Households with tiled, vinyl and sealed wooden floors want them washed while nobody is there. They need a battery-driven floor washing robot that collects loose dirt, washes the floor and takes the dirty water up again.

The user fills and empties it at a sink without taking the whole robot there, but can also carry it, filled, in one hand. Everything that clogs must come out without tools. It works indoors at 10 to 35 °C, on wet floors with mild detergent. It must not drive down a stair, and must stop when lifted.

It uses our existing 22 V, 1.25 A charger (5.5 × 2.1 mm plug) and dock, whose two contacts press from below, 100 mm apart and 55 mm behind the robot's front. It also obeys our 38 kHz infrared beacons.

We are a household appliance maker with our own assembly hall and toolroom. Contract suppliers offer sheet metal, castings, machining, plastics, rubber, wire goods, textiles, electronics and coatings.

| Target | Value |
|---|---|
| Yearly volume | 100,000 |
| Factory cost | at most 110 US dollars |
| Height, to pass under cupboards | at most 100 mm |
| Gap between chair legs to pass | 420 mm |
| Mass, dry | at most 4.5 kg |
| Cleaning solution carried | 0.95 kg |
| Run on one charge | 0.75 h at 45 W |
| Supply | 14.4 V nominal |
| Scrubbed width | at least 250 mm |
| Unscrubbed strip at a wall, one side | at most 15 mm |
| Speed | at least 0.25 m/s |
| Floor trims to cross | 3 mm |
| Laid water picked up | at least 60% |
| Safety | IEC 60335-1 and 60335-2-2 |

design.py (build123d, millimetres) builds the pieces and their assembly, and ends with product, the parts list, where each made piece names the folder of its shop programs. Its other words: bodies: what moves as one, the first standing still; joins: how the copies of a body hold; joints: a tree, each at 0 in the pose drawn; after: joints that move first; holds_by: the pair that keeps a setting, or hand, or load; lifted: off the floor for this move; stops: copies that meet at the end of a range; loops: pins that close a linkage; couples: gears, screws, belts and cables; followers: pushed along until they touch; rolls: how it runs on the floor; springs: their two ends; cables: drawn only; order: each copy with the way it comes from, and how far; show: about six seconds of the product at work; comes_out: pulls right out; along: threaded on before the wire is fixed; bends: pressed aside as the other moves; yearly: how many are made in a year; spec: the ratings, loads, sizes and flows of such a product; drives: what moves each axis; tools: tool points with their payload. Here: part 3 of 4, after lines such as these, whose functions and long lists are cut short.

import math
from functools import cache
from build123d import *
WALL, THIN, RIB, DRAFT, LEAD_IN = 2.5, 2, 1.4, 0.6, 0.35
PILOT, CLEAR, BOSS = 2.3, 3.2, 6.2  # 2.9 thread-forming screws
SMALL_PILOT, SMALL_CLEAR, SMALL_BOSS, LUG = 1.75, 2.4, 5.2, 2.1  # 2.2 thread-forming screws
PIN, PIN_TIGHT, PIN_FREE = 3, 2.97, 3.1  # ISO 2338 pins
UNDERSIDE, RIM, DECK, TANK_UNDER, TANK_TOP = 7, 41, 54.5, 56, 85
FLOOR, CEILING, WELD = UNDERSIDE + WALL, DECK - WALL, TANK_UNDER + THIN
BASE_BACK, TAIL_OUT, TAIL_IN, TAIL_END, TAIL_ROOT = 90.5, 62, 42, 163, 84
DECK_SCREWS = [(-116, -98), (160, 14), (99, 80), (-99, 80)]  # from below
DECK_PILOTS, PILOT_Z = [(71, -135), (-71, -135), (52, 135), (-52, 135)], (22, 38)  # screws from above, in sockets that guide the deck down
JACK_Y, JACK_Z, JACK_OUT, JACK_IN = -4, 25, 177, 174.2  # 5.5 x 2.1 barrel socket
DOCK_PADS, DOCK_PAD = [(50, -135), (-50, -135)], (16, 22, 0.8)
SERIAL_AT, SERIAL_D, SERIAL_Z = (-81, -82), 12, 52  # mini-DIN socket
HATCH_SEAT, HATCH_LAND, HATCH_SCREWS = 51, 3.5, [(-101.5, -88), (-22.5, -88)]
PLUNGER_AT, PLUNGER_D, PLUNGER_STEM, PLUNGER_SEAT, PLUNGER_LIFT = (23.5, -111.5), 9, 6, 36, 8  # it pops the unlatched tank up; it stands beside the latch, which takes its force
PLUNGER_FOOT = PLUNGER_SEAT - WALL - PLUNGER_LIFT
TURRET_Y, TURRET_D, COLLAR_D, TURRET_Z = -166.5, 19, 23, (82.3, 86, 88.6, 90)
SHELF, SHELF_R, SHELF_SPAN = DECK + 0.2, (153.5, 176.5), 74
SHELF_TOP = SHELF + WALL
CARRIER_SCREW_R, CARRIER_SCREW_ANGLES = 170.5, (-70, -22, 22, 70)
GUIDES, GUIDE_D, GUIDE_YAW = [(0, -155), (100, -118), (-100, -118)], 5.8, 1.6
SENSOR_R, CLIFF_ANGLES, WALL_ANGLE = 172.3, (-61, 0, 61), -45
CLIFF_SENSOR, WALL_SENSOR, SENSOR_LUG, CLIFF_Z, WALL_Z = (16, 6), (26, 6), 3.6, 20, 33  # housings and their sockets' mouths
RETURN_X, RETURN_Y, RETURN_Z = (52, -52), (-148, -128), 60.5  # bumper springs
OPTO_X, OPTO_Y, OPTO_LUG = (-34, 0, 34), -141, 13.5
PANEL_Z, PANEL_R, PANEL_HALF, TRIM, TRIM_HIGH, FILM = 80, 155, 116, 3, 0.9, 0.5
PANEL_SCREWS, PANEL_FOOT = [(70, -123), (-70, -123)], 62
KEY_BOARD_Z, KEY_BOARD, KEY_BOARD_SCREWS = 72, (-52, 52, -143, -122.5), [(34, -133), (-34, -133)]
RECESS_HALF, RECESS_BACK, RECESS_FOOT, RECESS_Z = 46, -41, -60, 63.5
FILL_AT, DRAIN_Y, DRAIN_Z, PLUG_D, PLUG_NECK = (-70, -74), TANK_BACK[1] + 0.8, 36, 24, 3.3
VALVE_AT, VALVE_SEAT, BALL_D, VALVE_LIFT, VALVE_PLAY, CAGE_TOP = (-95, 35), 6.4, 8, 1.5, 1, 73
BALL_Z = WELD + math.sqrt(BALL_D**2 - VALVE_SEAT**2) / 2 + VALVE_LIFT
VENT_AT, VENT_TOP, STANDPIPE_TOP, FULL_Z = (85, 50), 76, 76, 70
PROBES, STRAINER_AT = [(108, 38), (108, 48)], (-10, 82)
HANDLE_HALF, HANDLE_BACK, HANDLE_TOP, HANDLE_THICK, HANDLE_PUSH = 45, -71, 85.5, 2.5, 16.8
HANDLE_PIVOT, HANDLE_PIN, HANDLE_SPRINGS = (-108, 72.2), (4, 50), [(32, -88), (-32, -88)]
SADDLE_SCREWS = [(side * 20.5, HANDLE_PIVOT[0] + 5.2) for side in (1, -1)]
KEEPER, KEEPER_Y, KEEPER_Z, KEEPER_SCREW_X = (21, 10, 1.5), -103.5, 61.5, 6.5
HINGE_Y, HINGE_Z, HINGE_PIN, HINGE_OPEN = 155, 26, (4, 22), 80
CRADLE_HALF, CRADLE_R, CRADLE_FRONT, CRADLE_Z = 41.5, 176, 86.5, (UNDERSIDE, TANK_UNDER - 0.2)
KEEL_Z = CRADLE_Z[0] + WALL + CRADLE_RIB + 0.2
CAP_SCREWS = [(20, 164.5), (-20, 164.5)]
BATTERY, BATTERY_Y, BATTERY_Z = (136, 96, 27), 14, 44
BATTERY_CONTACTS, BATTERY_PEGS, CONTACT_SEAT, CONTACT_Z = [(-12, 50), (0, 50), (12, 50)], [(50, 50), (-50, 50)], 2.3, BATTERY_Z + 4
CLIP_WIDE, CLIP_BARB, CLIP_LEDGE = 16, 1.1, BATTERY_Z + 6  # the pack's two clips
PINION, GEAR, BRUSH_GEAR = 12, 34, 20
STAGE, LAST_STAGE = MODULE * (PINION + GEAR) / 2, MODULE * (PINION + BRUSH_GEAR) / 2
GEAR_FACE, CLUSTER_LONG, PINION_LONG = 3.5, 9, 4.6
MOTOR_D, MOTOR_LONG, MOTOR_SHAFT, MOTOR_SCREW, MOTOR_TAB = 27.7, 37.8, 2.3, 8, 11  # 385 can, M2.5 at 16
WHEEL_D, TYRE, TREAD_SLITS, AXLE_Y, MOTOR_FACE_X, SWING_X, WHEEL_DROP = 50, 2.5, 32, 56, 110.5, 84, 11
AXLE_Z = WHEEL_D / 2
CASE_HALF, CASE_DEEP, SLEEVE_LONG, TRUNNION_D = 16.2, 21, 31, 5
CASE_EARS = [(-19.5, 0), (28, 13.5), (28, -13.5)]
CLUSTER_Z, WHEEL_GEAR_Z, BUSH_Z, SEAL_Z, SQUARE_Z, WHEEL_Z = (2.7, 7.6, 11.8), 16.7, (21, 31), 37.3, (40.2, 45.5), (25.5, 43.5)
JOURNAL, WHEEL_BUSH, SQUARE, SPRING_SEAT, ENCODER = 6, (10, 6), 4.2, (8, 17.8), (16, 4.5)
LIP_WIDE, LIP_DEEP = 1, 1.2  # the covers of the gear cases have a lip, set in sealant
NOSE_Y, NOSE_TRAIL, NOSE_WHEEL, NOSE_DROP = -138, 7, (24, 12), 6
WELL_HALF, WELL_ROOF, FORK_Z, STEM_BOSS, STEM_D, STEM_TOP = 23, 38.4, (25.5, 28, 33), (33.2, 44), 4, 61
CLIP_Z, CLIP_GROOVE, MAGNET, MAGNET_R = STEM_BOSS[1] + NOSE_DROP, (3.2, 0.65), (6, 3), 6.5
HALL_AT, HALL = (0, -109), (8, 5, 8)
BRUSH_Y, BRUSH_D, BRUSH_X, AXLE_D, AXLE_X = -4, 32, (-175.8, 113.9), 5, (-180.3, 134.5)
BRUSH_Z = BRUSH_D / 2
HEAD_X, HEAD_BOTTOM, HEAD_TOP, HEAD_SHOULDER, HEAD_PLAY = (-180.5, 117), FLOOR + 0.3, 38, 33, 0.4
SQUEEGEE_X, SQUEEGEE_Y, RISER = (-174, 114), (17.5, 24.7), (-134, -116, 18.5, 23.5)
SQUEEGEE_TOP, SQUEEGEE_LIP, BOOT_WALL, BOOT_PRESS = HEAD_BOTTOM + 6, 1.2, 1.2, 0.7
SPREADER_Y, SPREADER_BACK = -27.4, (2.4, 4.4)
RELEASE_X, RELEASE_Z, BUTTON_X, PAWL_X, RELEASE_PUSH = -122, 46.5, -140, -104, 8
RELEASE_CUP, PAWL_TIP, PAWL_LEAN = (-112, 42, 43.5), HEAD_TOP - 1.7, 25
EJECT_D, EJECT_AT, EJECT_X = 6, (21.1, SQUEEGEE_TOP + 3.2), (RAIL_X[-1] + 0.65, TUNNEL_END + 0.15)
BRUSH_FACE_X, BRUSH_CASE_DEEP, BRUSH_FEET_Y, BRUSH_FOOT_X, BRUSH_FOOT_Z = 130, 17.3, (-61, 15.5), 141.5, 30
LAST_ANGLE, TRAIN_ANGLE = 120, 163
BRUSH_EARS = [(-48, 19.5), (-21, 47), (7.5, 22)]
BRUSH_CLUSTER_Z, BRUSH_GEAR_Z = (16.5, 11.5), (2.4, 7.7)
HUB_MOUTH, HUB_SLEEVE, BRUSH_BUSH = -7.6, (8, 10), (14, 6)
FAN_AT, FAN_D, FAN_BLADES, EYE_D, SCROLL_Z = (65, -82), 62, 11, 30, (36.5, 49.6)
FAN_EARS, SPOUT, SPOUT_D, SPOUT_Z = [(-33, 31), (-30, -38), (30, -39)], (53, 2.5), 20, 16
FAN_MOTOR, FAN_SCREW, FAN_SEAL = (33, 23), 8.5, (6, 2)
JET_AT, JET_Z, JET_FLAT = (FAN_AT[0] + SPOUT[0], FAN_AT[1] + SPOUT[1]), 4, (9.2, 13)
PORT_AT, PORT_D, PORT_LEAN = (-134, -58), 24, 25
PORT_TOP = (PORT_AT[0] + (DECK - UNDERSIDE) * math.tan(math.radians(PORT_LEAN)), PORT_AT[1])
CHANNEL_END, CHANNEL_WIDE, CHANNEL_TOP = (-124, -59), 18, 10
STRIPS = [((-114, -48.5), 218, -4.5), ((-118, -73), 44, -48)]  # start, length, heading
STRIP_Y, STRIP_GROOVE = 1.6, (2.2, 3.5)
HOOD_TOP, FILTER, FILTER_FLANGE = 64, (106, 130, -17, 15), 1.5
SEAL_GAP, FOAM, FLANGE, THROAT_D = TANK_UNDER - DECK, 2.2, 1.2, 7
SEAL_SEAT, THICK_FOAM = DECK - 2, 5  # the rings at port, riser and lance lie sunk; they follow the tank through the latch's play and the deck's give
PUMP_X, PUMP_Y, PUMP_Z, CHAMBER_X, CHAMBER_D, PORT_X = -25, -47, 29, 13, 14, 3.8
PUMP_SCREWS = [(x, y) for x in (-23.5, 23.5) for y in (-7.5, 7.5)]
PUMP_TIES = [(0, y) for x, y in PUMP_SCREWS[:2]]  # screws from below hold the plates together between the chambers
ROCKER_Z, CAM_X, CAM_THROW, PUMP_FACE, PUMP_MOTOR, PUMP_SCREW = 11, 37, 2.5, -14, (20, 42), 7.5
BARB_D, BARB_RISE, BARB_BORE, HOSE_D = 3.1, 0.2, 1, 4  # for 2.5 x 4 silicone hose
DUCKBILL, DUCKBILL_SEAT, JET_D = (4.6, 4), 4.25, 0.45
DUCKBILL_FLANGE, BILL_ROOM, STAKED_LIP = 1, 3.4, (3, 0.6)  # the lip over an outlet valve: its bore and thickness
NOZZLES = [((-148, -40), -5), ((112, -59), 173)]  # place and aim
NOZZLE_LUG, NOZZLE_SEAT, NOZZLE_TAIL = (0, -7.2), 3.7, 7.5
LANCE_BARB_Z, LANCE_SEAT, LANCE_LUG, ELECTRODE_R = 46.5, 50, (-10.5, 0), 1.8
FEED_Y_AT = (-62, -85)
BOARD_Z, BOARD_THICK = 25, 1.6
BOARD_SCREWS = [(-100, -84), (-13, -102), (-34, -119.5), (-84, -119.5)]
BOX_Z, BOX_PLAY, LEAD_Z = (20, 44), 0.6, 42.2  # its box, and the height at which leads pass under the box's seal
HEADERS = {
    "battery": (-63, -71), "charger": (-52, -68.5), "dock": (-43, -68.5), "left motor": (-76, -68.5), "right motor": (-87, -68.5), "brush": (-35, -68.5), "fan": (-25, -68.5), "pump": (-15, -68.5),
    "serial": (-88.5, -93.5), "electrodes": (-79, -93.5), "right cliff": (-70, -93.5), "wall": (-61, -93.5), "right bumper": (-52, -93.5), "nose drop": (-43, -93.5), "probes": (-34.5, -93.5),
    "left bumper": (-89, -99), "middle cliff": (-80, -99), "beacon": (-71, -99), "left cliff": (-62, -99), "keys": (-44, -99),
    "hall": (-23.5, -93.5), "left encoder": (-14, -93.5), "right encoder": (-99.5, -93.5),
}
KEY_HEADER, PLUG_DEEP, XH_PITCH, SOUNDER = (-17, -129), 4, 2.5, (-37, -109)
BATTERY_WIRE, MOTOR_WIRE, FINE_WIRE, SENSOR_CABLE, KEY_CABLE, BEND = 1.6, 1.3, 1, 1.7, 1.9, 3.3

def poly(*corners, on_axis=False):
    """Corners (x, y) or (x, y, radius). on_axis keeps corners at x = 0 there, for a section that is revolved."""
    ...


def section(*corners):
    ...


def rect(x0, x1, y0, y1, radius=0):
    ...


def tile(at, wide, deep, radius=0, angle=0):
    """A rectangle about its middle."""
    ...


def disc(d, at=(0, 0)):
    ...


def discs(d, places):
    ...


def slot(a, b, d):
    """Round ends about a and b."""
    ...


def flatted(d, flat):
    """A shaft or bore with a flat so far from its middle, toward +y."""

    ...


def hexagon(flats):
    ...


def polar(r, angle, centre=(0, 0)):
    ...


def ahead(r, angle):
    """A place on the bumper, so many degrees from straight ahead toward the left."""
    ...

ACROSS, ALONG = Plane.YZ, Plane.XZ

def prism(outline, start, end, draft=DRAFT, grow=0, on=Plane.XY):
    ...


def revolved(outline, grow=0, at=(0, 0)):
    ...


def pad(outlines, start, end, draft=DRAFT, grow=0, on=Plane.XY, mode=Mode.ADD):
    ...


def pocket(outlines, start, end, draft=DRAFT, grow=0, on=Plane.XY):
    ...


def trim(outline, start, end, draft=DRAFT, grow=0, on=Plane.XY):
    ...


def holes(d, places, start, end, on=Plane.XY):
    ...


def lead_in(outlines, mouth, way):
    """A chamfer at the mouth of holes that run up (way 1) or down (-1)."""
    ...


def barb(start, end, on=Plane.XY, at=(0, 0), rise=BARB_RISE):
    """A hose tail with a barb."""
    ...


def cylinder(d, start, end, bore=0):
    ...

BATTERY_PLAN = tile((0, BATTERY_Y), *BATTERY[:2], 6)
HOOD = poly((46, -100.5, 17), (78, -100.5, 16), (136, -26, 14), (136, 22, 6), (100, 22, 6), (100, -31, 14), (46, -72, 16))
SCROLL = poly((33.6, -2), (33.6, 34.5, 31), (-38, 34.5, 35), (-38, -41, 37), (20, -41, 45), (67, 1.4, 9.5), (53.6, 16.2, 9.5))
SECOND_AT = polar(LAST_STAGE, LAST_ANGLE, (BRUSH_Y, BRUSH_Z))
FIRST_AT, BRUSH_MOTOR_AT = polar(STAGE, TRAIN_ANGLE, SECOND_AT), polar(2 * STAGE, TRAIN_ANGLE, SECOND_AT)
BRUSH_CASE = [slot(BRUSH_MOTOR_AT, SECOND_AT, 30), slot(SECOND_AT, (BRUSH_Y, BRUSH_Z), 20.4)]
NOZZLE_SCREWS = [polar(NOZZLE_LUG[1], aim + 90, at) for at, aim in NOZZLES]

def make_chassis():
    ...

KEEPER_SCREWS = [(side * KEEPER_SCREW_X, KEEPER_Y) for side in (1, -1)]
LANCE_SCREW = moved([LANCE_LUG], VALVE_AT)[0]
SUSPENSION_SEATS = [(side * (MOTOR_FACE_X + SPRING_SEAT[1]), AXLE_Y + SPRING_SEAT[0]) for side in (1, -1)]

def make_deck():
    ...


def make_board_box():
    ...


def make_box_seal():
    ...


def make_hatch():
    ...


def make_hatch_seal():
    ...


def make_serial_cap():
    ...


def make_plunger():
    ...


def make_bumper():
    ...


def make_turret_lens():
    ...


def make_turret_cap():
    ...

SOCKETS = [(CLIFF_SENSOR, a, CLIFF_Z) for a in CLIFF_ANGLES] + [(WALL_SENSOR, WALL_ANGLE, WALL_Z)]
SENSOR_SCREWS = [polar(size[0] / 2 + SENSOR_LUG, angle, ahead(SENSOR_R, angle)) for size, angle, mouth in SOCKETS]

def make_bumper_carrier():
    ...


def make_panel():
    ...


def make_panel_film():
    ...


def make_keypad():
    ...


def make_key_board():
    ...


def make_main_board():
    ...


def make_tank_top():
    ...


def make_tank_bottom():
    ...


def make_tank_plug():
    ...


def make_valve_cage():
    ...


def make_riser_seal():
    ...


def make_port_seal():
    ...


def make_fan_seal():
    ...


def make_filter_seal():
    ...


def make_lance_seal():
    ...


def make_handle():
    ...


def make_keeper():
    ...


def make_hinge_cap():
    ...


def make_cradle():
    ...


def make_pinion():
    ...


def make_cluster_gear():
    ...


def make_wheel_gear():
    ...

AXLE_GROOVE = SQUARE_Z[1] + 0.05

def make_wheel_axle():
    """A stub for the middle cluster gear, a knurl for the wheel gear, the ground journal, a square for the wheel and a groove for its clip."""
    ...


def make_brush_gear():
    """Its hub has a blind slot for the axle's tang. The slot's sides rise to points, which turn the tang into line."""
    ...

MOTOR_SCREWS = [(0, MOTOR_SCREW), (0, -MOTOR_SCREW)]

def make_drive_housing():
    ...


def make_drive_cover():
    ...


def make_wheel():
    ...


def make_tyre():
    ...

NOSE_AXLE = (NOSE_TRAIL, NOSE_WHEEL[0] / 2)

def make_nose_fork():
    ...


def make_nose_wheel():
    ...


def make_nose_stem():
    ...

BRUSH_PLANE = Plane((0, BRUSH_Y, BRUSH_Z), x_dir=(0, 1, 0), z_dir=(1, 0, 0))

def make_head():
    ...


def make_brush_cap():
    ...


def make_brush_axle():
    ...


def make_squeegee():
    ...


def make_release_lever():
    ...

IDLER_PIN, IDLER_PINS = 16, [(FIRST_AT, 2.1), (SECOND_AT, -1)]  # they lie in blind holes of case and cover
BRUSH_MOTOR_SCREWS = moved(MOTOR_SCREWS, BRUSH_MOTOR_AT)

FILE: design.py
@cache
def make_brush_case():
    deep = BRUSH_CASE_DEEP
    with BuildPart() as part:
        pad(BRUSH_CASE, deep, 0, 1)
        pad(discs(SMALL_BOSS + 0.6, BRUSH_EARS), deep, deep - 7.5)
        pad(rect(BRUSH_FEET_Y[0] - 4.5, BRUSH_FEET_Y[1] + 4.5, BRUSH_FOOT_Z - 0.05, BRUSH_FOOT_Z + WALL + 0.05), deep, 6)
        pad(disc(BRUSH_BUSH[0] + 4.4, (BRUSH_Y, BRUSH_Z)), 0, HUB_MOUTH, 1.5)
        pocket(BRUSH_CASE, deep, THIN, grow=-THIN)
        pocket(BRUSH_CASE, deep, deep - LIP_DEEP, 2, LIP_WIDE - THIN + 0.05)
        pad(disc(6.4, FIRST_AT), THIN, BRUSH_CLUSTER_Z[0] - CLUSTER_LONG - 0.2)
        pad(disc(6, SECOND_AT), THIN, BRUSH_CLUSTER_Z[1] - CLUSTER_LONG - 0.2)
        pad(disc(6, SECOND_AT), 0, -2.4)
        # Seats of the bush and, on the wet side, the seal
        holes(BRUSH_BUSH[0] - 0.08, [(BRUSH_Y, BRUSH_Z)], THIN - BRUSH_BUSH[1], THIN + 0.3)
        lead_in(disc(BRUSH_BUSH[0], (BRUSH_Y, BRUSH_Z)), THIN, -1)
        pocket(disc(BRUSH_BUSH[0] - 0.1, (BRUSH_Y, BRUSH_Z)), HUB_MOUTH, THIN - BRUSH_BUSH[1], 2)
        for at, start in IDLER_PINS:
            holes(PIN + 0.05, [at], start - 0.1, deep)
        holes(10.1, [BRUSH_MOTOR_AT], 0, THIN)
        holes(2.7, BRUSH_MOTOR_SCREWS, 0, THIN)
        holes(SMALL_PILOT, BRUSH_EARS, deep - 6, deep)
        holes(CLEAR, [(y, BRUSH_FOOT_X - BRUSH_FACE_X) for y in BRUSH_FEET_Y], -BRUSH_FOOT_Z - 3, -BRUSH_FOOT_Z + 1, ALONG)
    return part.part


def make_brush_cover():
    deep = BRUSH_CASE_DEEP
    with BuildPart() as part:
        pad([*BRUSH_CASE, *discs(SMALL_BOSS + 0.6, BRUSH_EARS)], deep, deep + THIN, 0)
        pad(BRUSH_CASE, deep, deep - LIP_DEEP + 0.1, 0, LIP_WIDE - THIN - 0.05)
        pocket(BRUSH_CASE, deep, deep - LIP_DEEP, 0, -THIN - 0.1)
        pad(disc(6.2, SECOND_AT), deep, BRUSH_CLUSTER_Z[1] + 0.2)
        pad(disc(6, FIRST_AT), deep, BRUSH_CLUSTER_Z[0] + 0.2)
        for at, start in IDLER_PINS:
            holes(PIN + 0.05, [at], start, start + IDLER_PIN + 0.2)
        lead_in(disc(PIN, SECOND_AT), BRUSH_CLUSTER_Z[1] + 0.2, 1)
        lead_in(disc(PIN, FIRST_AT), BRUSH_CLUSTER_Z[0] + 0.2, 1)
        holes(SMALL_CLEAR, BRUSH_EARS, deep, deep + THIN)
    return part.part


# Air path
FAN_SCREWS = [(FAN_SCREW, 0), (-FAN_SCREW, 0)]


@cache
def make_fan_scroll():
    floor, top = SCROLL_Z
    with BuildPart() as part:
        pad([slot((0.7 * x, 0.7 * y), (x, y), 8) for x, y in FAN_EARS], floor, floor + THIN, 0)
        pad(SCROLL, floor, top, grow=THIN)
        pocket(SCROLL, floor + THIN, top, -DRAFT)
        pad(disc(SPOUT_D + 0.6, SPOUT), floor, SPOUT_Z)
        pocket(disc(SPOUT_D - 3.6, SPOUT), floor + THIN, SPOUT_Z)
        # A collar with a lip seal keeps water from the motor's bearing
        pad(disc(11), floor + THIN, floor + THIN + FAN_SEAL[1] + 0.2)
        holes(FAN_SEAL[0] - 0.1, [(0, 0)], floor, top)
        holes(8.1, [(0, 0)], floor, floor + THIN)
        holes(2.7, FAN_SCREWS, floor, floor + THIN)
        holes(CLEAR, FAN_EARS, floor, floor + THIN)
    return part.part


def make_fan_lid():
    under = SCROLL_Z[1]
    with BuildPart() as part:
        pad(SCROLL, under, under + THIN, 0, THIN - 0.1)
        pad(SCROLL, under, under - 1, 0, 0)
        pocket(disc(FAN_D + 2), under - 1, under, 0)
        pad(disc(EYE_D + 4), under + THIN, DECK)
        pocket(disc(EYE_D), under, DECK, -DRAFT)
    return part.part


IMPELLER_Z = SCROLL_Z[0] + THIN + 0.7


def make_impeller():
    """Its blades lean back from its turning, anticlockwise from above."""
    blade_top, bore = SCROLL_Z[1] - 0.6 - IMPELLER_Z, (MOTOR_SHAFT - 0.04) / 2
    hub = [(bore, 2), (3, 2), (3.2, 3.2), (11, 2), (12.5, 0), (FAN_D / 2, 0), (FAN_D / 2, 1.5), (13.3, 1.5), (11.8, 3.5), (3.4, 5), (3, 8), (bore, 8)]
    with BuildPart() as part:
        add(revolved(poly(*hub)))
        lead_in(disc(MOTOR_SHAFT), 2, 1)
        for k in range(FAN_BLADES):
            at = 360 * k / FAN_BLADES
            a, b, c = polar(15, at), polar(23, at - 20), polar(FAN_D / 2 - 0.8, at - 32)
            d, e, f = polar(FAN_D / 2 - 0.8, at - 28.5), polar(23, at - 15.5), polar(15, at + 7)
            pad(poly(a, (*b, 25), c, d, (*e, 25), f), 1.5, blade_top)
    return part.part


JET_MOUTH = rect(-7, 7, JET_Z, CHANNEL_TOP)


def make_air_jet():
    with BuildPart() as part:
        pad(disc(SPOUT_D - 0.25), JET_Z, SPOUT_Z, -DRAFT)
        pocket(disc(SPOUT_D - 4.6), JET_Z + 1.5, SPOUT_Z, -DRAFT)
        pocket(JET_MOUTH, -3, -12, 0, on=ACROSS)
        # A flat seats it and aims it along the channel
        pocket(rect(JET_FLAT[0] - 0.15, 12, -6, 6), JET_FLAT[1], JET_Z, -DRAFT)
    return part.part


def make_riser_boot():
    """It lines the riser, and its tip presses on the head."""
    with BuildPart() as part:
        pad(rect(*RISER, 2), HEAD_SHOULDER - BOOT_PRESS, SEAL_SEAT - FLANGE, -DRAFT, BOOT_WALL - 0.1)
        pad(rect(*RISER, 2), SEAL_SEAT - FLANGE, SEAL_SEAT, 0, 3.1)
        pocket(rect(*RISER, 2), SEAL_SEAT, HEAD_SHOULDER - BOOT_PRESS)
    return part.part


def make_vacuum_port():
    """Built along its own slanted axis."""
    level = Plane.XY.rotated((0, -PORT_LEAN, 0))
    reach, high = PORT_TOP[0] - PORT_AT[0], SEAL_SEAT - UNDERSIDE
    with BuildPart() as part:
        pad(disc(PORT_D), -20, 70, 0)
        trim(rect(-50, 70, -50, 50), -4.5, high - FLANGE / 2, 0, on=level)
        pad(disc(PORT_D + 8, (reach, 0)), high - FLANGE, high, 0, on=level)
        holes(PORT_D - 7, [(0, 0)], -20, 70)
        pocket(rect(0, 30, -20, 20), -12, CHANNEL_TOP - UNDERSIDE - 4.5, 0)
    return part.part


STRIP_HALF = [(0.6, -6), (0.9, -1), (2, -1), (2, 0), (STRIP_GROOVE[0] / 2 + 0.15, 0), (STRIP_GROOVE[0] / 2 + 0.15, STRIP_GROOVE[1] - 1), (0.8, STRIP_GROOVE[1] - 0.2)]  # lip, shoulder and tongue
STRIP_SECTION = [(round(STRIP_Y + side * y, 2), round(z, 2)) for side in (1, -1) for y, z in STRIP_HALF[::side]]


def guide_strip(long):
    with BuildPart() as part:
        pad(poly(*STRIP_SECTION), 0, long, 0, on=ACROSS)
    return part.part


def make_long_strip():
    return guide_strip(STRIPS[0][1])


def make_short_strip():
    return guide_strip(STRIPS[1][1])


def make_hood():
    with BuildPart() as part:
        pad(HOOD, DECK, HOOD_TOP)
        pocket(HOOD, DECK, HOOD_TOP - THIN, grow=-THIN)
        pocket(rect(*FILTER, 3), HOOD_TOP - THIN, HOOD_TOP, 0)
    return part.part


def make_filter_frame():
    x0, x1, y0, y1 = FILTER
    with BuildPart() as part:
        pad(rect(*FILTER, 3), 0, FILTER_FLANGE, 0, 3.5)
        pad(rect(*FILTER, 3), 0, -2.8, 0, -0.15)
        pocket(rect(*FILTER, 3), 0.3, FILTER_FLANGE, 0, -0.5)
        for near, far in ((y0 + 2.5, (y0 + y1) / 2 - 0.8), ((y0 + y1) / 2 + 0.8, y1 - 2.5)):
            pocket(rect(x0 + 2.5, x1 - 2.5, near, far, 1), 0.3, -2.8)
    return part.part


def make_filter_mesh():
    with BuildPart() as part:
        pad(rect(*FILTER, 3), 0, 0.5, 0, -0.7)
    return part.part


# Pump, about the rocker's pivot and from its bosses up
CHAMBERS = [(CHAMBER_X, 0), (-CHAMBER_X, 0)]
INLETS, OUTLETS = [(side * (CHAMBER_X - PORT_X), 0) for side in (1, -1)], [(side * (CHAMBER_X + PORT_X), 0) for side in (1, -1)]
PUMP_PLAN = tile((0, 0), 54.5, 22.5, 3)
DIAPHRAGM_Z, PUMP_TOP_Z, PUMP_BARB_Z, PUMP_BARB = THIN, THIN + 1, -12, 8


def make_pump_base():
    lip_bore, lip = STAKED_LIP
    with BuildPart() as part:
        pad(PUMP_PLAN, 0, THIN, 0)
        pad(discs(CHAMBER_D + 3, CHAMBERS), 0, -1.6, 3)
        pad([slot(a, b, 7) for a, b in zip(INLETS, OUTLETS)], -1.6, -5.2, 2)
        pad(discs(6.2, OUTLETS), -5.2, -5.2 - lip, 2)
        pad([tile(at, 4, 4) for at in INLETS + OUTLETS], -5.2, PUMP_BARB_Z - 2)
        for x, y in INLETS + OUTLETS:
            barb(1, PUMP_BARB, ALONG, (x, PUMP_BARB_Z), 0)
            # Its barb runs round the lower half, which the mould can draw
            add(prism(disc(BARB_D, (x, PUMP_BARB_Z)), PUMP_BARB - 3, PUMP_BARB, 14, BARB_RISE + 0.1, ALONG) & prism(PUMP_PLAN, PUMP_BARB_Z, PUMP_BARB_Z - 3, 0))
        pocket(discs(CHAMBER_D, CHAMBERS), THIN, 0, 3)
        holes(DUCKBILL_SEAT, INLETS, -DUCKBILL[1], 0)
        # Back pressure would lift the outlet valves: each flange lies on a shoulder, under a lip that is hot-staked over it
        holes(lip_bore, OUTLETS, -lip, 0)
        holes(DUCKBILL_SEAT, OUTLETS, -lip - DUCKBILL_FLANGE, -lip)
        holes(BILL_ROOM, OUTLETS, -lip - DUCKBILL[1], -lip)
        pocket(discs(BARB_BORE + 0.6, INLETS + OUTLETS), -DUCKBILL[1], PUMP_BARB_Z - 0.6, 1)
        holes(BARB_BORE, [(x, PUMP_BARB_Z) for x, y in INLETS + OUTLETS], 0, PUMP_BARB, ALONG)
        # Collars take the screws' load and set the squeeze of the diaphragm's beads
        pad(discs(5.6, PUMP_SCREWS + PUMP_TIES), THIN, PUMP_TOP_Z, 0)
        holes(CLEAR, PUMP_SCREWS + PUMP_TIES, 0, PUMP_TOP_Z)
    return part.part


def make_diaphragm():
    seat, rim = ROCKER_Z - 1.5, CHAMBER_D / 2 + 0.5
    nipple = section((0, 1), (2.8, 1), (2.5, seat - DIAPHRAGM_Z), (1.3, seat - DIAPHRAGM_Z), (1.3, seat + 3 - DIAPHRAGM_Z), (2.1, seat + 3 - DIAPHRAGM_Z), (0.8, seat + 5 - DIAPHRAGM_Z), (0, seat + 5 - DIAPHRAGM_Z))
    with BuildPart() as part:
        pad(PUMP_PLAN, 0, 1, 0)
        add([revolved(nipple, at=at) for at in CHAMBERS])
        add([revolved(poly((rim, 0), (rim + 0.25, -0.35), (rim + 0.95, -0.35), (rim + 1.2, 0)), at=at) for at in CHAMBERS])
        holes(5.8, PUMP_SCREWS + PUMP_TIES, 0, 1)
    return part.part


PUMP_MOTOR_SCREWS = [(CAM_X + PUMP_SCREW, ROCKER_Z), (CAM_X - PUMP_SCREW, ROCKER_Z)]


def make_pump_top():
    top = PUMP_TOP_Z + WALL
    with BuildPart() as part:
        pad([PUMP_PLAN, rect(10, CAM_X + 11, PUMP_FACE, PUMP_FACE + 7.5)], PUMP_TOP_Z, top, 0)
        pad(rect(CAM_X - 11, CAM_X + 11, PUMP_FACE, PUMP_FACE + THIN + 0.1), top, ROCKER_Z + 6.5, 0.52)
        pad([tile((0, side * 5), 7, WALL) for side in (1, -1)], top, ROCKER_Z + 3.5)
        pad(discs(BOSS, PUMP_TIES), top, ROCKER_Z - 2)
        holes(PILOT, PUMP_TIES, PUMP_TOP_Z, ROCKER_Z - 2)
        holes(CHAMBER_D - 1, CHAMBERS, PUMP_TOP_Z, top)
        holes(CLEAR, PUMP_SCREWS, PUMP_TOP_Z, top)
        holes(PIN_FREE, [(0, ROCKER_Z)], -7, 7, ALONG)
        holes(7.1, [(CAM_X, ROCKER_Z)], -PUMP_FACE - 3, -PUMP_FACE, ALONG)
        holes(2.7, PUMP_MOTOR_SCREWS, -PUMP_FACE - 3, -PUMP_FACE, ALONG)
    return part.part


FORK_SLOT = rect(CAM_X - CAM_THROW - 2.6, CAM_X + 10, -2.08, 2.08)


def make_pump_rocker():
    with BuildPart() as part:
        pad(rect(-CHAMBER_X - 4.5, CAM_X - 7, -3.5, 3.5), -1.5, 1.5, 0)
        for way in (1, -1):
            pad(tile((0, 0), 6, 7), 0, 3 * way)
            pad(rect(CAM_X - 7.5, CAM_X + 6, -2.5, 2.5), 0, 4.1 * way)
        holes(2.7, CHAMBERS, -1.5, 1.5)
        holes(PIN_TIGHT, [(0, 0)], -4, 4, ALONG)
        pocket(FORK_SLOT, -4, 4, -DRAFT, on=ALONG)
    return part.part


CAM_Z = (2.5, 11.2, 17)


def make_pump_cam():
    hub, face, tip = CAM_Z
    with BuildPart() as part:
        pad(disc(9.2), face, hub)
        pad(disc(4, (CAM_THROW, 0)), face, tip, 0.52)
        pocket(flatted(3.96, 1.48), hub, face - 1.5, 0)
        lead_in(flatted(4, 1.5), hub, 1)
    return part.part


def make_nozzle():
    """It stands on the floor of the chassis and squirts along +x."""
    with BuildPart() as part:
        pad(disc(8), 0, 1.5, 0)
        pad(disc(5), 0, -WALL, 0)
        pad(disc(5), -WALL, -5.5, 4)
        barb(1.5, NOZZLE_TAIL)
        # A raised lug takes the screw that holds its aim
        pad(rect(-2.6, 2.6, -4.2, -2.7), 0, NOZZLE_SEAT + LUG)
        pad(slot((0, -5.3), NOZZLE_LUG, 5.1), NOZZLE_SEAT, NOZZLE_SEAT + LUG, 0)
        holes(SMALL_CLEAR, [NOZZLE_LUG], NOZZLE_SEAT, NOZZLE_SEAT + LUG)
        pocket(disc(BARB_BORE + 0.4), NOZZLE_TAIL, -4.6, 0.52)
        holes(JET_D, [(0, -3.9)], 0, 3, ACROSS)
    return part.part


ELECTRODES, ELECTRODE, ELECTRODE_Z = [polar(ELECTRODE_R, a) for a in (30, 150)], (1, 8), LANCE_BARB_Z - 5


def make_lance():
    bottom, tip = LANCE_BARB_Z - 3, BALL_Z - BALL_D / 2
    with BuildPart() as part:
        pad(disc(10.6), LANCE_SEAT - 1.2, LANCE_SEAT, 0)
        pad(slot((-4, 0), LANCE_LUG, 5.5), LANCE_SEAT - LUG, LANCE_SEAT, 0)
        holes(SMALL_CLEAR, [LANCE_LUG], LANCE_SEAT - LUG, LANCE_SEAT)
        pad(disc(8.6), LANCE_SEAT, SEAL_SEAT, 0)
        pad(disc(8.6), LANCE_SEAT - 1.2, bottom)
        barb(3.5, 11, ALONG, (0, LANCE_BARB_Z))
        pad(rect(-BARB_D / 2, BARB_D / 2, -5.3, -3.5), LANCE_BARB_Z, LANCE_SEAT, 0)
        pocket(disc(5.8), SEAL_SEAT, bottom + 1.8)
        # Three legs lift the tank's valve and let the water pass
        pad([tile(polar(1.5, a), 3, 1.2, angle=a) for a in (90, 210, 330)], bottom + 1.8, SEAL_SEAT, 0.52)
        pad([tile(polar(0.9, a), 1.9, 1, angle=a) for a in (90, 210, 330)], SEAL_SEAT, tip, 1)
        pad(disc(1.5), bottom + 1.8, tip)
        holes(BARB_BORE, [(0, LANCE_BARB_Z)], 2, 11, ALONG)
        holes(ELECTRODE[0], ELECTRODES, bottom, bottom + 1.8)
    return part.part


def make_dock_pad():
    with BuildPart() as part:
        pad(tile((0, 0), *DOCK_PAD[:2], 2), 0, DOCK_PAD[2], 0)
    return part.part


# Coil springs: wire, outside, active coils, free and fitted length
VALVE_SPRING_Z = BALL_Z + math.sqrt((BALL_D / 2) ** 2 - 2.1**2)
SPRINGS = {
    "Wheel spring": (0.7, 9, 6, 25, CEILING - AXLE_Z - CASE_HALF),
    "Nose spring": (0.7, 10.4, 5, 20, WELL_ROOF - FORK_Z[1]),
    "Bumper spring": (0.4, 6, 11, 28, RETURN_Y[1] - RETURN_Y[0]),
    "Handle spring": (0.5, 6, 8, 25, HANDLE_TOP - HANDLE_THICK + 0.1 - RECESS_Z),
    "Release spring": (0.5, 6, 4, 13, CEILING - RELEASE_CUP[2]),
    "Plunger spring": (0.8, 8.5, 11, 40, TANK_UNDER - THIN - PLUNGER_SEAT),
    "Eject spring": (0.8, EJECT_D, 20, 40, EJECT_X[1] - EJECT_X[0]),
    "Valve spring": (0.3, 4.8, 4, 9, CAGE_TOP - THIN - VALVE_SPRING_Z),
}


def spring(name):
    wire, outside, coils, free, fitted = SPRINGS[name]
    return cylinder(outside, 0, fitted, outside - 2 * wire)


def make_wheel_spring():
    return spring("Wheel spring")


def make_nose_spring():
    return spring("Nose spring")


def make_bumper_spring():
    return spring("Bumper spring")


def make_handle_spring():
    return spring("Handle spring")


def make_release_spring():
    return spring("Release spring")


def make_plunger_spring():
    return spring("Plunger spring")


def make_eject_spring():
    return spring("Eject spring")


def make_valve_spring():
    return spring("Valve spring")


# Bought parts
@cache
def screw(d, long, head, high, tip=0.0):
    point = [(0.1 * d, -long), (d / 2, tip - long)] if tip else [(d / 2, -long)]
    with BuildPart() as part:
        add(revolved(section((0, -long), *point, (d / 2, 0), (head / 2, 0), (head / 2, 0.55 * high), (0.33 * head, high), (0, high))))
        pocket([tile((0, 0), 0.55 * head, 0.13 * head, angle=a) for a in (0, 90)], high, high / 2, 0)
    return part.part


@cache
def pin(d, long):
    r, edge = d / 2, d / 10
    with BuildPart() as part:
        add(revolved(section((0, 0), (r - edge, 0), (r, edge), (r, long - edge), (r - edge, long), (0, long))))
    return part.part


def motor(d, long, boss, shaft, screws, tabs):
    """A brushed motor's can behind its face at z = 0."""
    with BuildPart() as part:
        add(revolved(section((0, -long), (d / 2, -long, 1), (d / 2, 0, 1), (boss / 2, 0), (boss / 2, THIN), (0, THIN))))
        holes(shaft + 0.05, [(0, 0)], -long + 3, THIN)
        holes(2.5, screws, -3.5, 0)
        add(tabs)
    return part.part


def end_tabs(long, spread):
    return [prism(tile((0, side * spread), 2.8, 0.5), -long, -long - 5, 0) for side in (1, -1)]


def make_wheel_motor():
    return motor(MOTOR_D, MOTOR_LONG, 10, MOTOR_SHAFT, MOTOR_SCREWS, [*end_tabs(MOTOR_LONG, MOTOR_TAB), prism(disc(ENCODER[0]), -MOTOR_LONG, -MOTOR_LONG - ENCODER[1], 0)])


def make_brush_motor():
    return motor(MOTOR_D, MOTOR_LONG, 10, MOTOR_SHAFT, MOTOR_SCREWS, end_tabs(MOTOR_LONG, MOTOR_TAB))


def make_fan_motor():
    d, long = FAN_MOTOR
    return motor(d, long, 8, MOTOR_SHAFT, FAN_SCREWS, [prism(rect(-d / 2 - 4, -d / 2 + 2, y - 1.4, y + 1.4), 3 - long, 3.5 - long, 0) for y in (-5, 5)])


def make_pump_motor():
    return motor(*PUMP_MOTOR, 7, 4, [(PUMP_SCREW, 0), (-PUMP_SCREW, 0)], end_tabs(PUMP_MOTOR[1], 6))


def make_pump_shaft():
    with BuildPart() as part:
        pad(disc(4), 3 - PUMP_MOTOR[1], CAM_Z[0], 0)
        pad(flatted(4, 1.5), CAM_Z[0], CAM_Z[1] - 1.7, 0)
    return part.part


def make_battery():
    with BuildPart() as part:
        pad(BATTERY_PLAN, 0, BATTERY[2], 1)
        chamfer(part.edges().group_by(Axis.Z)[-1], 4)
        holes(4, BATTERY_PEGS, 0, 4)
        holes(8.2, BATTERY_CONTACTS, 0, CONTACT_Z - BATTERY_Z)
        # Two clips hang from its top; squeezed, they let go of the pocket's ledges
        for side in (1, -1):
            face, ledge = BATTERY_Y + side * BATTERY[1] / 2, CLIP_LEDGE - BATTERY_Z
            pocket(rect(-CLIP_WIDE / 2 - 1, CLIP_WIDE / 2 + 1, face + side, face - side * 3.8), 0, BATTERY[2] - 5, 0)
            clip = [(-1.6, 2), (0, 2), (CLIP_BARB, ledge - 0.5), (CLIP_BARB, ledge), (0, ledge), (-0.5, BATTERY[2] - 4.5), (-2.1, BATTERY[2] - 4.5)]
            pad(poly(*[(face + side * y, z) for y, z in clip]), -CLIP_WIDE / 2, CLIP_WIDE / 2, 0, on=ACROSS)
    return part.part


def make_brush():
    """Two helical rows of tufts on a core that reaches from cap to cap."""
    core, tufts = BRUSH_X[1] - BRUSH_X[0], 36
    long = core - 5
    with BuildPart() as part:
        pad(disc(14), 0, core, 0)
        add([prism(disc(5.5), -BRUSH_D / 2 + 0.24, BRUSH_D / 2 - 0.24, 0, on=ACROSS).moved(Location((0, 0, (k + 0.5) * long / tufts), 360 * k / tufts)) for k in range(tufts)])
        holes(AXLE_D - 0.04, [(0, 0)], 0, core)
    return part.part


def make_spreader():
    half = [(0.6, 0), (0.8, 6.8), (SPREADER_BACK[0] / 2, 6.8), (SPREADER_BACK[0] / 2, HEAD_BOTTOM + SPREADER_BACK[1])]
    with BuildPart() as part:
        pad(poly(*[(SPREADER_Y + side * y, z) for side in (1, -1) for y, z in half[::side]]), *SQUEEGEE_X, 0, on=ACROSS)
    return part.part


def sensor(size, sideways=False):
    """An infrared emitter and receiver in a housing whose tapered back fits a socket, with a lug for one screw."""
    eyes = [side * (size[0] / 2 - 3.5) for side in (1, -1)]
    with BuildPart() as part:
        pad(tile((0, 0), *size, 1), 0, 8, grow=-0.1)
        pad(tile((0, 0), *size, 1), 0, -8, 0, -0.1)
        pad(slot((0, 0), (size[0] / 2 + SENSOR_LUG, 0), SMALL_BOSS), 0, -LUG, 0)
        holes(SMALL_CLEAR, [(size[0] / 2 + SENSOR_LUG, 0)], 0, -LUG)
        if sideways:
            holes(3.5, [(x, -4.5) for x in eyes], size[1] / 2 - 1, size[1], ALONG)
        else:
            holes(3.5, [(x, 0) for x in eyes], -8, -7)
    return part.part

def make_opto():
    with BuildPart() as part:
        pad(rect(-7, 7, 0, 10), 0, 6, 0)
        pad(slot((0, 9), (0, OPTO_LUG), 6), 0, THIN, 0)
        pocket(rect(-2.5, 2.5, -1, 7), 0, 6, 0)
        holes(SMALL_CLEAR, [(0, OPTO_LUG)], 0, THIN)
    return part.part


def turned(*corners):
    with BuildPart() as part:
        add(revolved(poly(*corners)))
    return part.part


def make_contact():
    """At its working height: battery or probe presses the tip 1.5 in, so that it follows them through the play of clips and latch."""
    return turned((0, 0), (1, 0), (1, -1.5), (2.5, -1.5), (2.5, -CONTACT_SEAT), (2, -CONTACT_SEAT), (2, -7), (0.6, -7), (0.6, -9), (0, -9))


def make_duckbill():
    """At rest, with its lips shut."""
    return turned((0.9, 0), (DUCKBILL[0] / 2, 0), (DUCKBILL[0] / 2, DUCKBILL_FLANGE), (1.5, DUCKBILL_FLANGE), (0.7, DUCKBILL[1] - 0.3), (0, DUCKBILL[1] - 0.3), (0, DUCKBILL[1] - 0.9))


def make_strainer():
    with BuildPart() as part:
        add(turned((0, 0), (4, 0), (4, 7), (BARB_D / 2, 8), (BARB_D / 2, 13), (0.8, 13), (0.8, 6.5), (2.8, 6), (2.8, 1), (0, 1)))
        for on in (ACROSS, ALONG):
            pocket(rect(-1.5, 1.5, 2.7, 5.7), -5, 5, 0, on=on)
    return part.part


def make_serial_socket():
    return turned((0, -12), (SERIAL_D / 2, -12), (SERIAL_D / 2, 0), (7.5, 0), (7.5, 1), (4.8, 1), (4.8, -6), (3.8, -6), (3.8, 0), (0, 0))


def make_jack():
    return turned((0, -13), (3.25, -13), (3.25, -8), (4, -8), (4, 0), (5, 0), (5, 2), (2.8, 2), (2.8, -7), (1, -7), (1, 0), (0, 0))


def make_jack_nut():
    with BuildPart() as part:
        pad(hexagon(13), 0, 4, 0)
        holes(8, [(0, 0)], 0, 4)
    return part.part


def make_clip():
    with BuildPart() as part:
        pad(disc(7), 0, 0.6, 0)
        pocket([disc(3.2), rect(0, 4, -1.4, 1.4)], 0, 0.6, 0)
    return part.part


def make_ball():
    with BuildPart() as part:
        Sphere(BALL_D / 2)
    return part.part


def make_hose_fork():
    """A Y piece: the stem points to -x."""
    with BuildPart() as part:
        pad(tile((0, 0), 6, 9, 1), 0, 5, 0)
        pad(disc(BARB_D, (0, 2.5)), 0, -8, 0, on=ACROSS)
        pad(discs(BARB_D, [(2.2, 2.5), (-2.2, 2.5)]), 0, 8, 0, on=ACROSS)
    return part.part


def make_hall_switch():
    with BuildPart() as part:
        pad(tile((0, 0), *HALL[:2], 1), 0, HALL[2], 0)
    return part.part


# Where the pieces stand
def facing(at, way, across=None):
    return Plane(at, x_dir=across, z_dir=way).location


def meshed(phase, driver, driven, toward):
    """The turn of a gear that lies in that direction from its driver."""
    return toward + 180 + 180 / driven - (phase - toward) * driver / driven


def spot(at, z, turn=0):
    return Pos(*at, z) * Rot(0, 0, turn)


OVER = Rot(180, 0, 0)
SIDES = {"left": 1, "right": -1}
MODULES = [facing((side * MOTOR_FACE_X, AXLE_Y, AXLE_Z), (side, 0, 0), (0, 1, 0)) for side in SIDES.values()]
CLUSTER_AT = [(STAGE, 0), (0, 0), (STAGE, 0)]
TURNS = [0]
for toward in (0, 180, 0, 180):
    TURNS.append(meshed(TURNS[-1], PINION, GEAR, toward))
GEARBOX = ACROSS.offset(BRUSH_FACE_X).location
FIRST_TURN = meshed(0, PINION, GEAR, TRAIN_ANGLE + 180)
SECOND_TURN = meshed(FIRST_TURN, PINION, GEAR, TRAIN_ANGLE + 180)
BRUSH_TURN = meshed(SECOND_TURN, PINION, BRUSH_GEAR, LAST_ANGLE + 180)
PUMP, FAN, NOSE = Pos(PUMP_X, PUMP_Y, PUMP_Z), Pos(*FAN_AT, 0), Pos(0, NOSE_Y, 0)
CAM_AT = (PUMP_X + CAM_X, PUMP_Y + PUMP_FACE, PUMP_Z + ROCKER_Z)
CAM = facing(CAM_AT, (0, 1, 0), (1, 0, 0))
NOSE_HUB = (0, NOSE_Y + NOSE_TRAIL, NOSE_AXLE[1])
NOSE_ROLL = facing(NOSE_HUB, (1, 0, 0), (0, 1, 0))
JACK = facing((JACK_OUT, JACK_Y, JACK_Z), (1, 0, 0), (0, 1, 0))
WASHER = (3.2, 9, 0.8)  # ISO 7093 M3
SCREWS = {
    "gearbox": [Pos(BRUSH_FOOT_X, y, BRUSH_FOOT_Z + WALL) for y in BRUSH_FEET_Y],
    "fan": [FAN * spot(at, SCROLL_Z[0] + THIN) for at in FAN_EARS],
    "pilot": [spot(at, PILOT_Z[1] + WALL) for at in DECK_PILOTS],
    "deck": [spot(at, RIM - WALL) * OVER for at in DECK_SCREWS],
    "guide": [spot(at, SHELF_TOP + 0.2 + WASHER[2]) for at in GUIDES],
    "panel": [spot(at, PANEL_FOOT + WALL) for at in PANEL_SCREWS],
    "bumper": [spot(ahead(CARRIER_SCREW_R, a), SHELF) * OVER for a in CARRIER_SCREW_ANGLES],
    "cap": [spot(at, CRADLE_Z[1] - WALL) * OVER for at in CAP_SCREWS],
    "pump": [PUMP * spot(at, 0) * OVER for at in PUMP_TIES],
}
LONG_SCREWS = {"pump": [PUMP * spot(at, PUMP_TOP_Z + WALL) for at in PUMP_SCREWS], "board": [spot(at, BOARD_Z + BOARD_THICK) for at in BOARD_SCREWS]}
FLANGE_SCREWS = {"saddle": [spot(at, HANDLE_PIVOT[1] - HANDLE_PIN[0] / 2) * OVER for at in SADDLE_SCREWS], "plunger": [spot(PLUNGER_AT, PLUNGER_FOOT) * OVER]}
SMALL_SCREWS = {
    "hatch": [spot(at, DECK - 1.8) for at in HATCH_SCREWS],
    **{side: [m * spot(at, CASE_DEEP + THIN) for at in CASE_EARS] for side, m in zip(SIDES, MODULES)},
    "gearbox": [GEARBOX * spot(at, BRUSH_CASE_DEEP + THIN) for at in BRUSH_EARS],
    "opto": [Pos(x, OPTO_Y + OPTO_LUG, DECK + THIN) for x in OPTO_X],
    "keeper": [spot(at, KEEPER_Z + KEEPER[2]) for at in KEEPER_SCREWS],
    "keys": [spot(at, KEY_BOARD_Z) * OVER for at in KEY_BOARD_SCREWS],
    "lance": [spot(LANCE_SCREW, LANCE_SEAT - LUG) * OVER],
    "nozzle": [spot(at, FLOOR + NOZZLE_SEAT + LUG) for at in NOZZLE_SCREWS],
    "sensor": [spot(at, mouth - LUG) * OVER for at, (size, angle, mouth) in zip(SENSOR_SCREWS, SOCKETS)],
}
FACE_SCREWS = {
    **{side: [m * spot(at, THIN) for at in MOTOR_SCREWS] for side, m in zip(SIDES, MODULES)},
    "gearbox": [GEARBOX * spot(at, THIN) for at in BRUSH_MOTOR_SCREWS],
    "fan": [FAN * spot(at, SCROLL_Z[0] + THIN) for at in FAN_SCREWS],
    "pump": [CAM * Pos(side * PUMP_SCREW, 0, THIN + 0.05) for side in (1, -1)],
}

if __name__ == "__main__":
    cluster, pinion = make_cluster_gear(), make_pinion()
    assembly = Compound(children=[
        Location() * make_chassis(),  # Chassis-1
        Location() * make_deck(),  # Deck-1
        Location() * make_bumper(),  # Bumper-1
        Location() * make_bumper_carrier(),  # Bumper carrier-1
        Pos(0, TURRET_Y) * make_turret_lens(),  # Turret lens-1
        Pos(0, TURRET_Y, TURRET_Z[2]) * make_turret_cap(),  # Turret cap-1
        Pos(0, TURRET_Y, TURRET_Z[0]) * cylinder(10, -3, 4.5),  # Beacon receiver-1
        *[spot(ahead(SENSOR_R, a), CLIFF_Z, a) * sensor(CLIFF_SENSOR) for a in CLIFF_ANGLES],  # Cliff sensor
        spot(ahead(SENSOR_R, WALL_ANGLE), WALL_Z, WALL_ANGLE) * sensor(WALL_SENSOR, sideways=True),  # Wall sensor-1
        *[facing((x, RETURN_Y[0], RETURN_Z), (0, 1, 0)) * make_bumper_spring() for x in RETURN_X],  # Bumper spring
        *[spot(at, SHELF_TOP + 0.2) * cylinder(WASHER[1], 0, WASHER[2], WASHER[0]) for at in GUIDES],  # Guide washer
        *[Pos(x, OPTO_Y, DECK) * make_opto() for x in OPTO_X],  # Optical switch
        Location() * make_panel(),  # Panel-1
        Pos(0, 0, PANEL_Z) * make_panel_film(),  # Panel film-1
        Location() * make_keypad(),  # Keypad-1
        Pos(0, 0, KEY_BOARD_Z) * make_key_board(),  # Key board-1
        Pos(0, 0, BOARD_Z) * make_main_board(),  # Main board-1
        Location() * make_board_box(),  # Board box-1
        Pos(0, 0, BOX_Z[1] + SEAL_GAP - FOAM) * make_box_seal(),  # Box seal-1
        Location() * make_hatch(),  # Hatch-1
        Pos(0, 0, DECK - THIN - FOAM) * make_hatch_seal(),  # Hatch seal-1
        spot(PLUNGER_AT, 0) * make_plunger(),  # Plunger-1
        spot(PLUNGER_AT, PLUNGER_SEAT) * make_plunger_spring(),  # Plunger spring-1
        Location() * make_tank_top(),  # Tank top-1
        Location() * make_tank_bottom(),  # Tank bottom-1
        *[place * make_tank_plug() for place in (spot(FILL_AT, TANK_UNDER), facing((0, DRAIN_Y, DRAIN_Z), (0, -1, 0), (1, 0, 0)))],  # Tank plug
        spot(VALVE_AT, WELD) * make_valve_cage(),  # Valve cage-1
        spot(VALVE_AT, BALL_Z) * make_ball(),  # Valve ball-1
        spot(VALVE_AT, VALVE_SPRING_Z) * make_valve_spring(),  # Valve spring-1
        spot(STRAINER_AT, KEEL_Z + THIN) * make_strainer(),  # Strainer-1
        *[spot(at, TANK_UNDER) * pin(2, 20) for at in PROBES],  # Probe
        Location() * make_riser_boot(),  # Riser boot-1
        Pos(0, 0, SEAL_SEAT) * make_riser_seal(),  # Riser seal-1
        spot(PORT_TOP, SEAL_SEAT) * make_port_seal(),  # Port seal-1
        spot(FAN_AT, SCROLL_Z[1] + THIN) * make_fan_seal(),  # Fan seal-1
        spot(VALVE_AT, SEAL_SEAT) * make_lance_seal(),  # Lance seal-1
        Pos(0, 0, HOOD_TOP + FILTER_FLANGE) * make_filter_seal(),  # Filter seal-1
        Location() * make_handle(),  # Handle-1
        facing((-HANDLE_PIN[1] / 2, *HANDLE_PIVOT), (1, 0, 0)) * pin(*HANDLE_PIN),  # Handle pin-1
        *[spot(at, RECESS_Z) * make_handle_spring() for at in HANDLE_SPRINGS],  # Handle spring
        Pos(0, KEEPER_Y, KEEPER_Z) * make_keeper(),  # Keeper-1
        Location() * make_hinge_cap(),  # Hinge cap-1
        Location() * make_cradle(),  # Cradle-1
        *[facing((side * (TAIL_OUT - 1.1), HINGE_Y, HINGE_Z), (-side, 0, 0)) * pin(*HINGE_PIN) for side in SIDES.values()],  # Hinge pin
        Pos(0, 0, BATTERY_Z) * make_battery(),  # Battery-1
        *[spot(at, z) * make_contact() for places, z in ((BATTERY_CONTACTS, CONTACT_Z), (PROBES, TANK_UNDER)) for at in places],  # Spring contact
        JACK * make_jack(),  # Charging socket-1
        JACK * Pos(0, 0, JACK_IN - JACK_OUT - 4.1) * make_jack_nut(),  # Socket nut-1
        *[spot(at, UNDERSIDE - DOCK_PAD[2] / 2) * make_dock_pad() for at in DOCK_PADS],  # Dock pad
        spot(SERIAL_AT, SERIAL_Z) * make_serial_socket(),  # Serial socket-1
        spot(SERIAL_AT, SERIAL_Z + 1) * make_serial_cap(),  # Serial cap-1
        *[m * make_drive_housing() for m in MODULES],  # Drive housing
        *[m * make_drive_cover() for m in MODULES],  # Drive cover
        *[m * make_wheel_motor() for m in MODULES],  # Wheel motor
        *[m * cylinder(MOTOR_SHAFT, 3 - MOTOR_LONG, 7) for m in MODULES],  # Wheel motor shaft
        *[m * Pos(0, 0, CLUSTER_Z[0]) * pinion for m in MODULES],  # Pinion
        *[m * spot(at, z, turn) * cluster for m in MODULES for at, z, turn in zip(CLUSTER_AT, CLUSTER_Z, TURNS[1:])],  # Cluster gear
        *[m * Rot(0, 0, TURNS[4]) * make_wheel_gear() for m in MODULES],  # Wheel gear
        *[m * Rot(0, 0, TURNS[4]) * make_wheel_axle() for m in MODULES],  # Wheel axle
        *[m * Pos(0, 0, AXLE_GROOVE + 0.02) * make_clip() for m in MODULES],  # Wheel clip
        *[m * Pos(STAGE, 0, 1) * pin(PIN, 22) for m in MODULES],  # Lay pin
        *[m * Pos(0, 0, z) * cylinder(WHEEL_BUSH[0], 0, WHEEL_BUSH[1], JOURNAL + 0.02) for m in MODULES for z in BUSH_Z],  # Wheel bush
        *[m * Pos(0, 0, SEAL_Z) * cylinder(WHEEL_BUSH[0] + 0.2, 0, 2, JOURNAL - 0.3) for m in MODULES],  # Wheel seal
        *[m * Rot(0, 0, TURNS[4]) * make_wheel() for m in MODULES],  # Wheel
        *[m * make_tyre() for m in MODULES],  # Tyre
        *[spot(at, AXLE_Z + CASE_HALF) * make_wheel_spring() for at in SUSPENSION_SEATS],  # Wheel spring
        NOSE * make_nose_fork(),  # Nose fork-1
        NOSE * Pos(0, 0, FORK_Z[0]) * make_nose_stem(),  # Nose stem-1
        NOSE * Pos(0, 0, FORK_Z[1]) * make_nose_spring(),  # Nose spring-1
        NOSE * Pos(0, 0, CLIP_Z + 0.02) * make_clip(),  # Stem clip-1
        NOSE_ROLL * make_nose_wheel(),  # Nose wheel-1
        NOSE_ROLL * Pos(MAGNET_R, 0, 1) * cylinder(MAGNET[0], 0, MAGNET[1]),  # Magnet-1
        NOSE_ROLL * Pos(0, 0, -9) * pin(PIN, 18),  # Nose pin-1
        spot(HALL_AT, FLOOR) * make_hall_switch(),  # Hall switch-1
        Location() * make_head(),  # Head-1
        *[BRUSH_PLANE.offset(x).location * make_brush_cap() for x in (HEAD_X[0] + 2.9, HEAD_X[1])],  # Brush cap
        BRUSH_PLANE.offset(BRUSH_X[0]).location * make_brush(),  # Brush-1
        Pos(AXLE_X[0], BRUSH_Y, BRUSH_Z) * Rot(BRUSH_TURN, 0, 0) * make_brush_axle(),  # Brush axle-1
        Location() * make_squeegee(),  # Squeegee-1
        Location() * make_spreader(),  # Spreader-1
        Pos(RELEASE_X, BRUSH_Y, RELEASE_Z) * make_release_lever(),  # Release lever-1
        Pos(RELEASE_CUP[0], BRUSH_Y, RELEASE_CUP[2]) * make_release_spring(),  # Release spring-1
        facing((EJECT_X[0], *EJECT_AT), (1, 0, 0)) * make_eject_spring(),  # Eject spring-1
        GEARBOX * make_brush_case(),  # Brush case-1
        GEARBOX * make_brush_cover(),  # Brush cover-1
        GEARBOX * spot(BRUSH_MOTOR_AT, 0) * make_brush_motor(),  # Brush motor-1
        GEARBOX * spot(BRUSH_MOTOR_AT, 0) * cylinder(MOTOR_SHAFT, 3 - MOTOR_LONG, 17),  # Brush motor shaft-1
        GEARBOX * spot(BRUSH_MOTOR_AT, 17 - PINION_LONG) * pinion,  # Pinion-3
        *[GEARBOX * spot(at, z, turn) * OVER * cluster for at, z, turn in zip((FIRST_AT, SECOND_AT), BRUSH_CLUSTER_Z, (FIRST_TURN, SECOND_TURN))],  # Cluster gear
        *[GEARBOX * spot(at, start) * pin(PIN, IDLER_PIN) for at, start in IDLER_PINS],  # Idler pin
        GEARBOX * spot((BRUSH_Y, BRUSH_Z), 0, BRUSH_TURN) * make_brush_gear(),  # Brush gear-1
        GEARBOX * spot((BRUSH_Y, BRUSH_Z), HUB_MOUTH) * cylinder(HUB_SLEEVE[1], 0, BRUSH_GEAR_Z[0] - HUB_MOUTH, HUB_SLEEVE[0]),  # Hub sleeve-1
        GEARBOX * spot((BRUSH_Y, BRUSH_Z), THIN - BRUSH_BUSH[1]) * cylinder(BRUSH_BUSH[0], 0, BRUSH_BUSH[1], HUB_SLEEVE[1] + 0.04),  # Hub bush-1
        GEARBOX * spot((BRUSH_Y, BRUSH_Z), HUB_MOUTH + 0.2) * cylinder(BRUSH_BUSH[0] + 0.1, 0, 3, HUB_SLEEVE[1] - 0.3),  # Hub seal-1
        FAN * make_fan_scroll(),  # Fan scroll-1
        FAN * make_fan_lid(),  # Fan lid-1
        FAN * Pos(0, 0, IMPELLER_Z) * make_impeller(),  # Impeller-1
        FAN * Pos(0, 0, SCROLL_Z[0]) * make_fan_motor(),  # Fan motor-1
        FAN * Pos(0, 0, SCROLL_Z[0]) * cylinder(MOTOR_SHAFT, 3 - FAN_MOTOR[1], 10.5),  # Fan motor shaft-1
        FAN * Pos(0, 0, SCROLL_Z[0] + THIN + 0.1) * cylinder(FAN_SEAL[0] + 0.1, 0, FAN_SEAL[1], MOTOR_SHAFT - 0.1),  # Fan shaft seal-1
        spot(JET_AT, 0) * make_air_jet(),  # Air jet-1
        spot(PORT_AT, UNDERSIDE) * Rot(0, PORT_LEAN, 0) * make_vacuum_port(),  # Vacuum port-1
        spot(STRIPS[0][0], UNDERSIDE, STRIPS[0][2]) * make_long_strip(),  # Long strip-1
        spot(STRIPS[1][0], UNDERSIDE, STRIPS[1][2]) * make_short_strip(),  # Short strip-1
        Location() * make_hood(),  # Hood-1
        Pos(0, 0, HOOD_TOP) * make_filter_frame(),  # Filter frame-1
        Pos(0, 0, HOOD_TOP + 0.3) * make_filter_mesh(),  # Filter mesh-1
        PUMP * make_pump_base(),  # Pump base-1
        PUMP * Pos(0, 0, DIAPHRAGM_Z) * make_diaphragm(),  # Diaphragm-1
        PUMP * make_pump_top(),  # Pump top-1
        PUMP * Pos(0, 0, ROCKER_Z) * make_pump_rocker(),  # Pump rocker-1
        PUMP * facing((0, -6, ROCKER_Z), (0, 1, 0)) * pin(PIN, 12),  # Rocker pin-1
        CAM * make_pump_motor(),  # Pump motor-1
        CAM * make_pump_shaft(),  # Pump motor shaft-1
        CAM * make_pump_cam(),  # Pump cam-1
        *[PUMP * spot(at, -DUCKBILL[1]) * make_duckbill() for at in INLETS],  # Duckbill valve
        *[PUMP * spot(at, -STAKED_LIP[1]) * OVER * make_duckbill() for at in OUTLETS],  # Duckbill valve
        spot(VENT_AT, VENT_TOP - 1) * make_duckbill(),  # Duckbill valve-5
        *[spot(at, FLOOR, aim) * make_nozzle() for at, aim in NOZZLES],  # Nozzle
        spot(VALVE_AT, 0) * make_lance(),  # Lance-1
        *[spot(VALVE_AT, ELECTRODE_Z) * spot(at, 0) * pin(*ELECTRODE) for at in ELECTRODES],  # Electrode
        spot(FEED_Y_AT, FLOOR) * make_hose_fork(),  # Hose fork-1
        *[place * screw(2.9, 9.5, 5.5, 2.4, 2.3) for places in SCREWS.values() for place in places],  # Screw
        *[place * screw(2.9, 13, 5.5, 2.4, 2.3) for places in LONG_SCREWS.values() for place in places],  # Long screw
        *[place * screw(2.9, 6.5, 10, 2.2, 1) for places in FLANGE_SCREWS.values() for place in places],  # Flange screw
        *[place * screw(2.2, 6.5, 4.2, 1.8, 1.8) for places in SMALL_SCREWS.values() for place in places],  # Small screw
        *[place * screw(2.5, 5, 5, 2.1) for places in FACE_SCREWS.values() for place in places],  # Motor screw
    ])


# Leads and hoses. An end is a place and the straight run out of it.
def lead(d, colour, start, corners, end, moving=("base", 0)):
    """A wire or hose through its corners, bent to BEND diameters. moving: the body that carries its first corners, and how many."""
    path = [Vector(start[0]), Vector(start[0]) + Vector(start[1]), *map(Vector, corners), Vector(end[0]) + Vector(end[1]), Vector(end[0])]
    stations = [(0, path[0], path[1] - path[0])]
    for k, (a, corner, b) in enumerate(zip(path, path[1:], path[2:]), 1):
        before, after = (corner - a).normalized(), (b - corner).normalized()
        half = math.radians(before.get_angle(after)) / 2
        reach, bulge = BEND * d * math.tan(half), BEND * d * (1 / math.cos(half) - 1)
        if half > 0.01:
            stations += [(k, corner - before * reach, before), (k, corner + (after - before).normalized() * bulge, before + after), (k, corner + after * reach, after)]
    stations.append((len(path), path[-1], path[-1] - path[-2]))
    through = [[moving[0] if k <= moving[1] else "base", [round(v, 2) for v in at], [round(v, 3) for v in way.normalized()]] for k, at, way in stations]
    return {"d": d, "finish": colour, "through": through}


def hose(start, corners, end, body="base"):
    return lead(HOSE_D, "clear", start, corners, end, (body, 99))


def header(name, run, aside=0):
    x, y = HEADERS[name]
    return (x + aside, y, BOARD_Z + BOARD_THICK + PLUG_DEEP), (0, 0, run)


def key_plug(aside, run):
    return (KEY_HEADER[0] + aside, KEY_HEADER[1] + 1.3, KEY_BOARD_Z - 4), (0, 0, -run)


def wheel_tab(side, level, run):
    return (side * (MOTOR_FACE_X - MOTOR_LONG - 3.5), AXLE_Y - 1.4, AXLE_Z + level * MOTOR_TAB), (0, -run, 0)


def brush_tab(level, run):
    return (BRUSH_FACE_X - MOTOR_LONG - 5, BRUSH_MOTOR_AT[0], BRUSH_MOTOR_AT[1] + level * MOTOR_TAB), (-run, 0, 0)


def fan_tab(side, run):
    return (FAN_AT[0] - FAN_MOTOR[0] / 2 - 4, FAN_AT[1] + side * 5, SCROLL_Z[0] - FAN_MOTOR[1] + 3.25), (-run, 0, 0)


def pump_tab(level, run):
    return (CAM_AT[0] - 1.4, CAM_AT[1] - PUMP_MOTOR[1] - 3.5, CAM_AT[2] + level * 6), (-run, 0, 0)
